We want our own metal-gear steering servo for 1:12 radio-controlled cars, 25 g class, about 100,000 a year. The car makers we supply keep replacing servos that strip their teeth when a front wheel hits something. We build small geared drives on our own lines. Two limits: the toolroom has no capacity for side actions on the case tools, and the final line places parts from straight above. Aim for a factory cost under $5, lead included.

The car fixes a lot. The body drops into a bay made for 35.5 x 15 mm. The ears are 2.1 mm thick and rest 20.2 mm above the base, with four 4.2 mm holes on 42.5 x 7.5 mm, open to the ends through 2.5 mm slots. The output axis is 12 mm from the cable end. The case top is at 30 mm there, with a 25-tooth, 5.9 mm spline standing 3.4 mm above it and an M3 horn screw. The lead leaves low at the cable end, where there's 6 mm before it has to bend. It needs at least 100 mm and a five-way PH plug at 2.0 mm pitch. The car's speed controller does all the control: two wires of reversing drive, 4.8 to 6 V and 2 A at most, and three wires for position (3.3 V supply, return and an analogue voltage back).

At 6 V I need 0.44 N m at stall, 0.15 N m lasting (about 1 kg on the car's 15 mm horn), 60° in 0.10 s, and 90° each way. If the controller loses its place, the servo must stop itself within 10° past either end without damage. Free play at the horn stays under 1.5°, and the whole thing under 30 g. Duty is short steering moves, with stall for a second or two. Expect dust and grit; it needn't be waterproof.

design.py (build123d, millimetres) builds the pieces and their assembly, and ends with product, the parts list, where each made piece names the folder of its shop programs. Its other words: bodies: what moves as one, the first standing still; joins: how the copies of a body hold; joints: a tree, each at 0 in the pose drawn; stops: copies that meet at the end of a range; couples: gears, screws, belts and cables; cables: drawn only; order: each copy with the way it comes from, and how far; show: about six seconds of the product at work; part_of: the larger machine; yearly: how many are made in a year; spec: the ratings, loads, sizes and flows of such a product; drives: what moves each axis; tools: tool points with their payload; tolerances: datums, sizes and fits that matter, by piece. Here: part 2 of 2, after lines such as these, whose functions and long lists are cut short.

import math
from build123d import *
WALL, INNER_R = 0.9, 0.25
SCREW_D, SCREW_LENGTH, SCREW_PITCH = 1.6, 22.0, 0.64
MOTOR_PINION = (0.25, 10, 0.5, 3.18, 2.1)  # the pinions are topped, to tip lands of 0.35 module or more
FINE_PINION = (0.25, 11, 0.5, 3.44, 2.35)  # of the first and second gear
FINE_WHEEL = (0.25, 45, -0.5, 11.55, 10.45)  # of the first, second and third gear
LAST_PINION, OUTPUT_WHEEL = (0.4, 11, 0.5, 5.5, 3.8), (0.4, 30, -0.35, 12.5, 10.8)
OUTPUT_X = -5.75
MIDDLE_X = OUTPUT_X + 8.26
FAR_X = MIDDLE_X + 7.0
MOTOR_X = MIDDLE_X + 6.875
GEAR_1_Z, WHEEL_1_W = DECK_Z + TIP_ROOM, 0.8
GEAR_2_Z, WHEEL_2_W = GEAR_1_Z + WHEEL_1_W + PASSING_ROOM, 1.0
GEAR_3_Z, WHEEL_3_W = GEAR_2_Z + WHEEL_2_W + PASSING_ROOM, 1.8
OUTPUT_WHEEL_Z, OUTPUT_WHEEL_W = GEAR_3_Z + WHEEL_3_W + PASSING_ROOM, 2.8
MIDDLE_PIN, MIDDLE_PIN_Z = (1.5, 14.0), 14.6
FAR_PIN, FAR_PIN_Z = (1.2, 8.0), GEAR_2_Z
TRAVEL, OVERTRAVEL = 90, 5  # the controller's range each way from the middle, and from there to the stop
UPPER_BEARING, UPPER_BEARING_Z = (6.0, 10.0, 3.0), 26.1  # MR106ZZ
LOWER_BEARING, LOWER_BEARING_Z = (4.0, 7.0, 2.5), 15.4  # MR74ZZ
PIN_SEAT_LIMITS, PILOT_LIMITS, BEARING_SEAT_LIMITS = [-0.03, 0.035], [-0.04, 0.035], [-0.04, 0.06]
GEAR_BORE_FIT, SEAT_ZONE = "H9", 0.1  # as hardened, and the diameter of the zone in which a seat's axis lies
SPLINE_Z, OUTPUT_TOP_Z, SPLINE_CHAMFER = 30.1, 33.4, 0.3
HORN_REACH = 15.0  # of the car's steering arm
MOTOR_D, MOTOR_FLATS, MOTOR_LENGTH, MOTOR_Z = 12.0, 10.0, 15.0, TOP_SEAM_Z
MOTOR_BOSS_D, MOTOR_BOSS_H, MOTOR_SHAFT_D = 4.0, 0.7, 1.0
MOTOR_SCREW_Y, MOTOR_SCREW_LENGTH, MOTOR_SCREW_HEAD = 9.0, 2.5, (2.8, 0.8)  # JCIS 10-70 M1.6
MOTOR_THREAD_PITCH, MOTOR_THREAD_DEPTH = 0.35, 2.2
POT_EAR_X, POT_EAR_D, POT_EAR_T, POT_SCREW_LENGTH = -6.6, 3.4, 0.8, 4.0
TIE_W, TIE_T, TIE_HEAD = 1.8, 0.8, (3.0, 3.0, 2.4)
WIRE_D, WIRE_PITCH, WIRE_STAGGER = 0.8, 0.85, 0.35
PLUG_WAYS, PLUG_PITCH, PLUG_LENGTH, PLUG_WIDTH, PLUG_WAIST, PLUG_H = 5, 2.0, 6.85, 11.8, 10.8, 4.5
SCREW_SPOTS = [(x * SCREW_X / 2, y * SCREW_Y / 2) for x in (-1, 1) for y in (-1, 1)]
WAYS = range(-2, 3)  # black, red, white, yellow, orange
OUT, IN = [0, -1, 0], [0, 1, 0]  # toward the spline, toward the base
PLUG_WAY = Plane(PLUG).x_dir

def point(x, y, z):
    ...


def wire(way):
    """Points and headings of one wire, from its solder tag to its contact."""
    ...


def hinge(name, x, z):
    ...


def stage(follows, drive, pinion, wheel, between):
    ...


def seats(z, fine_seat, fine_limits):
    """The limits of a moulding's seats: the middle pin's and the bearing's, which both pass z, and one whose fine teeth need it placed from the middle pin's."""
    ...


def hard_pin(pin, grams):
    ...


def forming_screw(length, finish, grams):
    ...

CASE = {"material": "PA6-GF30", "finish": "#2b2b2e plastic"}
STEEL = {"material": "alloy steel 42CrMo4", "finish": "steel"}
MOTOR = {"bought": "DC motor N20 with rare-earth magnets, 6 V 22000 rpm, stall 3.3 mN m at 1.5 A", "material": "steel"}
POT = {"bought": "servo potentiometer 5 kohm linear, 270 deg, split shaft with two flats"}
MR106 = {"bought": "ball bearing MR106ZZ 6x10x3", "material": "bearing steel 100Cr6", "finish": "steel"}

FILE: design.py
MR74 = {"bought": "ball bearing MR74ZZ 4x7x2.5", "material": "bearing steel 100Cr6", "finish": "steel"}
CONTACTS = [f"Plug contact-{k + 1}" for k in range(PLUG_WAYS)]
WIRE_COLOURS = ("#18181a", "#d8302c", "#ece4e6", "#e6b820", "#f07c1c")

product = {
    "name": "Five-wire metal-gear steering servo",
    "yearly": 100000,
    "part_of": "radio-controlled car",
    "pieces": {
        "Top cover": {"folder": "top_cover", **CASE},
        "Middle case": {"folder": "middle_case", **CASE},
        "Bottom cover": {"folder": "bottom_cover", **CASE},
        "Cable boot": {"folder": "cable_boot", "material": "TPE", "finish": "black rubber"},
        "Motor pinion": {"folder": "motor_pinion", "material": "brass C360", "finish": "brass"},
        "First gear": {"folder": "first_gear", **STEEL},
        "Second gear": {"folder": "second_gear", **STEEL},
        "Third gear": {"folder": "third_gear", **STEEL},
        "Output gear": {"folder": "output_gear", "material": "stainless steel 420", "finish": "stainless steel"},
        "Middle pin": hard_pin(MIDDLE_PIN, 0.19),
        "Far pin": hard_pin(FAR_PIN, 0.07),
        "Upper bearing outer ring": {**MR106, "grams": 0.5},
        "Upper bearing inner ring": {**MR106, "grams": 0.2},
        "Lower bearing outer ring": {**MR74, "grams": 0.22},
        "Lower bearing inner ring": {**MR74, "grams": 0.11},
        "Motor can": {**MOTOR, "finish": "zinc steel", "grams": 5.8,
                      "threads": [{"male": False, "d": SCREW_D, "pitch": MOTOR_THREAD_PITCH, "from": [0, y, 0], "to": [0, y, -MOTOR_THREAD_DEPTH]}
                                  for y in (-MOTOR_SCREW_Y / 2, MOTOR_SCREW_Y / 2)]},
        "Motor rotor": {**MOTOR, "finish": "steel", "grams": 0.1},
        "Motor screw": {"bought": f"low pan head screw JCIS 10-70 M{SCREW_D}x{MOTOR_SCREW_LENGTH:g}, with locking patch", "material": "steel", "finish": "zinc steel", "grams": 0.06,
                        "threads": [{"male": True, "d": SCREW_D, "pitch": MOTOR_THREAD_PITCH, "from": [0, 0, 0], "to": [0, 0, -MOTOR_SCREW_LENGTH]}]},
        "Capacitor": {"bought": "ceramic disc capacitor 100 nF 50 V", "material": "ceramic, tinned copper leads", "finish": "#c8862e paint", "grams": 0.08},
        "Potentiometer body": {**POT, "material": "PBT, tinned brass tags", "finish": "#1f7a3c plastic", "grams": 0.95},
        "Potentiometer shaft": {**POT, "material": "acetal (POM)", "finish": "white plastic", "grams": 0.08},
        "Potentiometer screw": forming_screw(POT_SCREW_LENGTH, "zinc steel", 0.09),
        "Case screw": forming_screw(SCREW_LENGTH, "blackened steel", 0.3),
        "Cable tie": {"bought": f"cable tie {TIE_W} x 70", "material": "PA66", "finish": "black plastic", "grams": 0.04},
        "Plug housing": {"bought": "plug housing PHR-5, 5 ways at 2.0 mm, keyed", "material": "PA66", "finish": "#ece8f4 plastic", "grams": 0.18},
        "Plug contact": {"bought": "crimp socket contact SPH-002T, 2 A", "material": "phosphor bronze", "finish": "tin", "grams": 0.04},
    },
    "tolerances": {
        "Top cover": seats(UPPER_BEARING_Z + WALL, [FAR_X, 0, UPPER_BEARING_Z], PIN_SEAT_LIMITS),
        "Middle case": seats(LOWER_BEARING_Z + WALL, [MOTOR_X, 0, MOTOR_Z + MOTOR_BOSS_H], PILOT_LIMITS),
        **{gear: {"features": [{"at": [0, 0, WHEEL_1_W], "size": GEAR_BORE_FIT}]} for gear in ("First gear", "Second gear", "Third gear")},
    },
    "bodies": {
        "frame": ["Middle case-1"],
        "output": ["Output gear-1", "Upper bearing inner ring-1", "Lower bearing inner ring-1", "Potentiometer shaft-1"],
        "third gear": ["Third gear-1"],
        "second gear": ["Second gear-1"],
        "first gear": ["First gear-1"],
        "rotor": ["Motor rotor-1", "Motor pinion-1"],
    },
    "joins": [
        ["Motor pinion-1", "Motor rotor-1", "press"],
        ["Middle pin-1", "Top cover-1", "press"],
        ["Far pin-1", "Top cover-1", "press"],
        # The outer rings are light push fits in the nylon; their shoulders and the output's collars keep them there
        ["Upper bearing outer ring-1", "Top cover-1", "press"],
        ["Lower bearing outer ring-1", "Middle case-1", "press"],
        ["Capacitor-1", "Motor can-1", "solder"],
        *[[copy, "Plug housing-1", "snap"] for copy in CONTACTS],
    ],
    "joints": [
        {**hinge("output", OUTPUT_X, OUTPUT_WHEEL_Z), "range": [-TRAVEL, TRAVEL]},
        hinge("third gear", MIDDLE_X, GEAR_3_Z),
        hinge("second gear", FAR_X, GEAR_2_Z),
        hinge("first gear", MIDDLE_X, GEAR_1_Z),
        hinge("rotor", MOTOR_X, MOTOR_Z),
    ],
    "stops": [{"joint": "output", "at": end, "between": ["Output gear-1", "Middle case-1"]} for end in (-TRAVEL - OVERTRAVEL, TRAVEL + OVERTRAVEL)],
    "couples": [
        stage("third gear", "output", LAST_PINION, OUTPUT_WHEEL, ["Third gear-1", "Output gear-1"]),
        stage("second gear", "third gear", FINE_PINION, FINE_WHEEL, ["Second gear-1", "Third gear-1"]),
        stage("first gear", "second gear", FINE_PINION, FINE_WHEEL, ["First gear-1", "Second gear-1"]),
        stage("rotor", "first gear", MOTOR_PINION, FINE_WHEEL, ["Motor pinion-1", "First gear-1"]),
    ],
    # At 6 V: 3.3 mN m x 205.4 x 0.68 for teeth and pins = 0.46 N m at stall, and a third of that lasting; 22000 rpm / 205.4 = 640 deg/s, or 600 with the grease's drag
    "drives": [{"joint": "output", "by": ["Motor can-1", "Motor rotor-1"], "rated": 0.15, "peak": 0.44, "speed": 600, "brake": False}],
    "tools": [{"on": "Output gear-1", "at": point(OUTPUT_X + HORN_REACH, 0, OUTPUT_TOP_Z), "payload_kg": 1.0}],  # the steering link's pull on the car's own horn, as a weight
    # Motor rail: 4.8 to 6 V, reversing, 1.5 A at stall, from the H-bridge in the car's speed controller, by the black and red wires to the motor's tags.
    # Sensor rail: 3.3 V, under 1 mA, from the same controller, by the white and orange wires to the potentiometer's ends; yellow takes the wiper to its input.
    # Wires and contacts bear 2 A. The servo has no board, brake, fuse or stop button: the controller limits the time at stall, and stops it by taking the motor rail away.
    "cables": [{"d": WIRE_D, "finish": f"{colour} plastic", "through": wire(way)} for way, colour in zip(WAYS, WIRE_COLOURS)],
    "order": [
        {"group": "motor", "steps": [{"put": ["Motor can-1", "Motor rotor-1"]}, {"put": ["Motor pinion-1"], "from": OUT, "travel": 5}, {"put": ["Capacitor-1"], "from": IN, "travel": 8}]},
        {"group": "case", "steps": [
            {"put": ["Middle case-1"]},
            {"put": ["Lower bearing outer ring-1", "Lower bearing inner ring-1"], "from": OUT, "travel": 10},
            {"put": ["@motor"], "from": IN, "travel": 20},
            {"put": ["Motor screw-1", "Motor screw-2"], "from": OUT, "travel": 10}]},
        # The top cover lies in a nest, spline down, and all else comes straight from above; teeth and bores get lithium grease
        {"put": ["Top cover-1"]},
        {"put": ["Upper bearing outer ring-1", "Upper bearing inner ring-1"], "from": IN, "travel": 15},
        {"put": ["Middle pin-1", "Far pin-1"], "from": IN, "travel": 15},
        {"put": ["Output gear-1"], "from": IN, "travel": 20},
        {"put": ["Third gear-1"], "from": IN, "travel": 15},
        {"put": ["Second gear-1"], "from": IN, "travel": 15},
        {"put": ["First gear-1"], "from": IN, "travel": 15},
        {"put": ["@case"], "from": IN, "travel": 15},
        # The potentiometer comes with its three wires soldered on, and settles on the output before it is screwed down
        {"put": ["Potentiometer body-1", "Potentiometer shaft-1"], "from": IN, "travel": 25},
        {"put": ["Potentiometer screw-1"], "from": IN, "travel": 20},
        {"put": ["Cable boot-1"], "from": IN, "travel": 6},  # it hangs on the lead, whose motor wires are now soldered to the tags that stand above the rim
        {"put": ["Cable tie-1"], "from": IN, "travel": 6},  # drawn tight on the lead at the bench, so it comes with the boot
        {"put": ["Bottom cover-1"], "from": IN, "travel": 6},
        {"put": [f"Case screw-{k + 1}" for k in range(len(SCREW_SPOTS))], "from": IN, "travel": 26},
        {"put": ["Plug housing-1"], "from": [0, 0, 1], "travel": 20},
        {"put": CONTACTS, "from": list(-PLUG_WAY), "travel": 8},
    ],
    "show": [{"move": {"output": TRAVEL / 2}, "seconds": 0.8}, {"move": {"output": -TRAVEL / 2}, "seconds": 1.2}, {"move": {"output": TRAVEL}, "seconds": 1.4},
             {"move": {"output": -TRAVEL}, "seconds": 1.8}, {"move": {"output": 0}, "seconds": 0.8}],
    "spec": {"grams": 25.65, "volts": 6, "watts": 9, "mates": [["Output gear-1", "M3"]], "loads": [{"joint": "output", "newton_metres": 0.44}]},
}
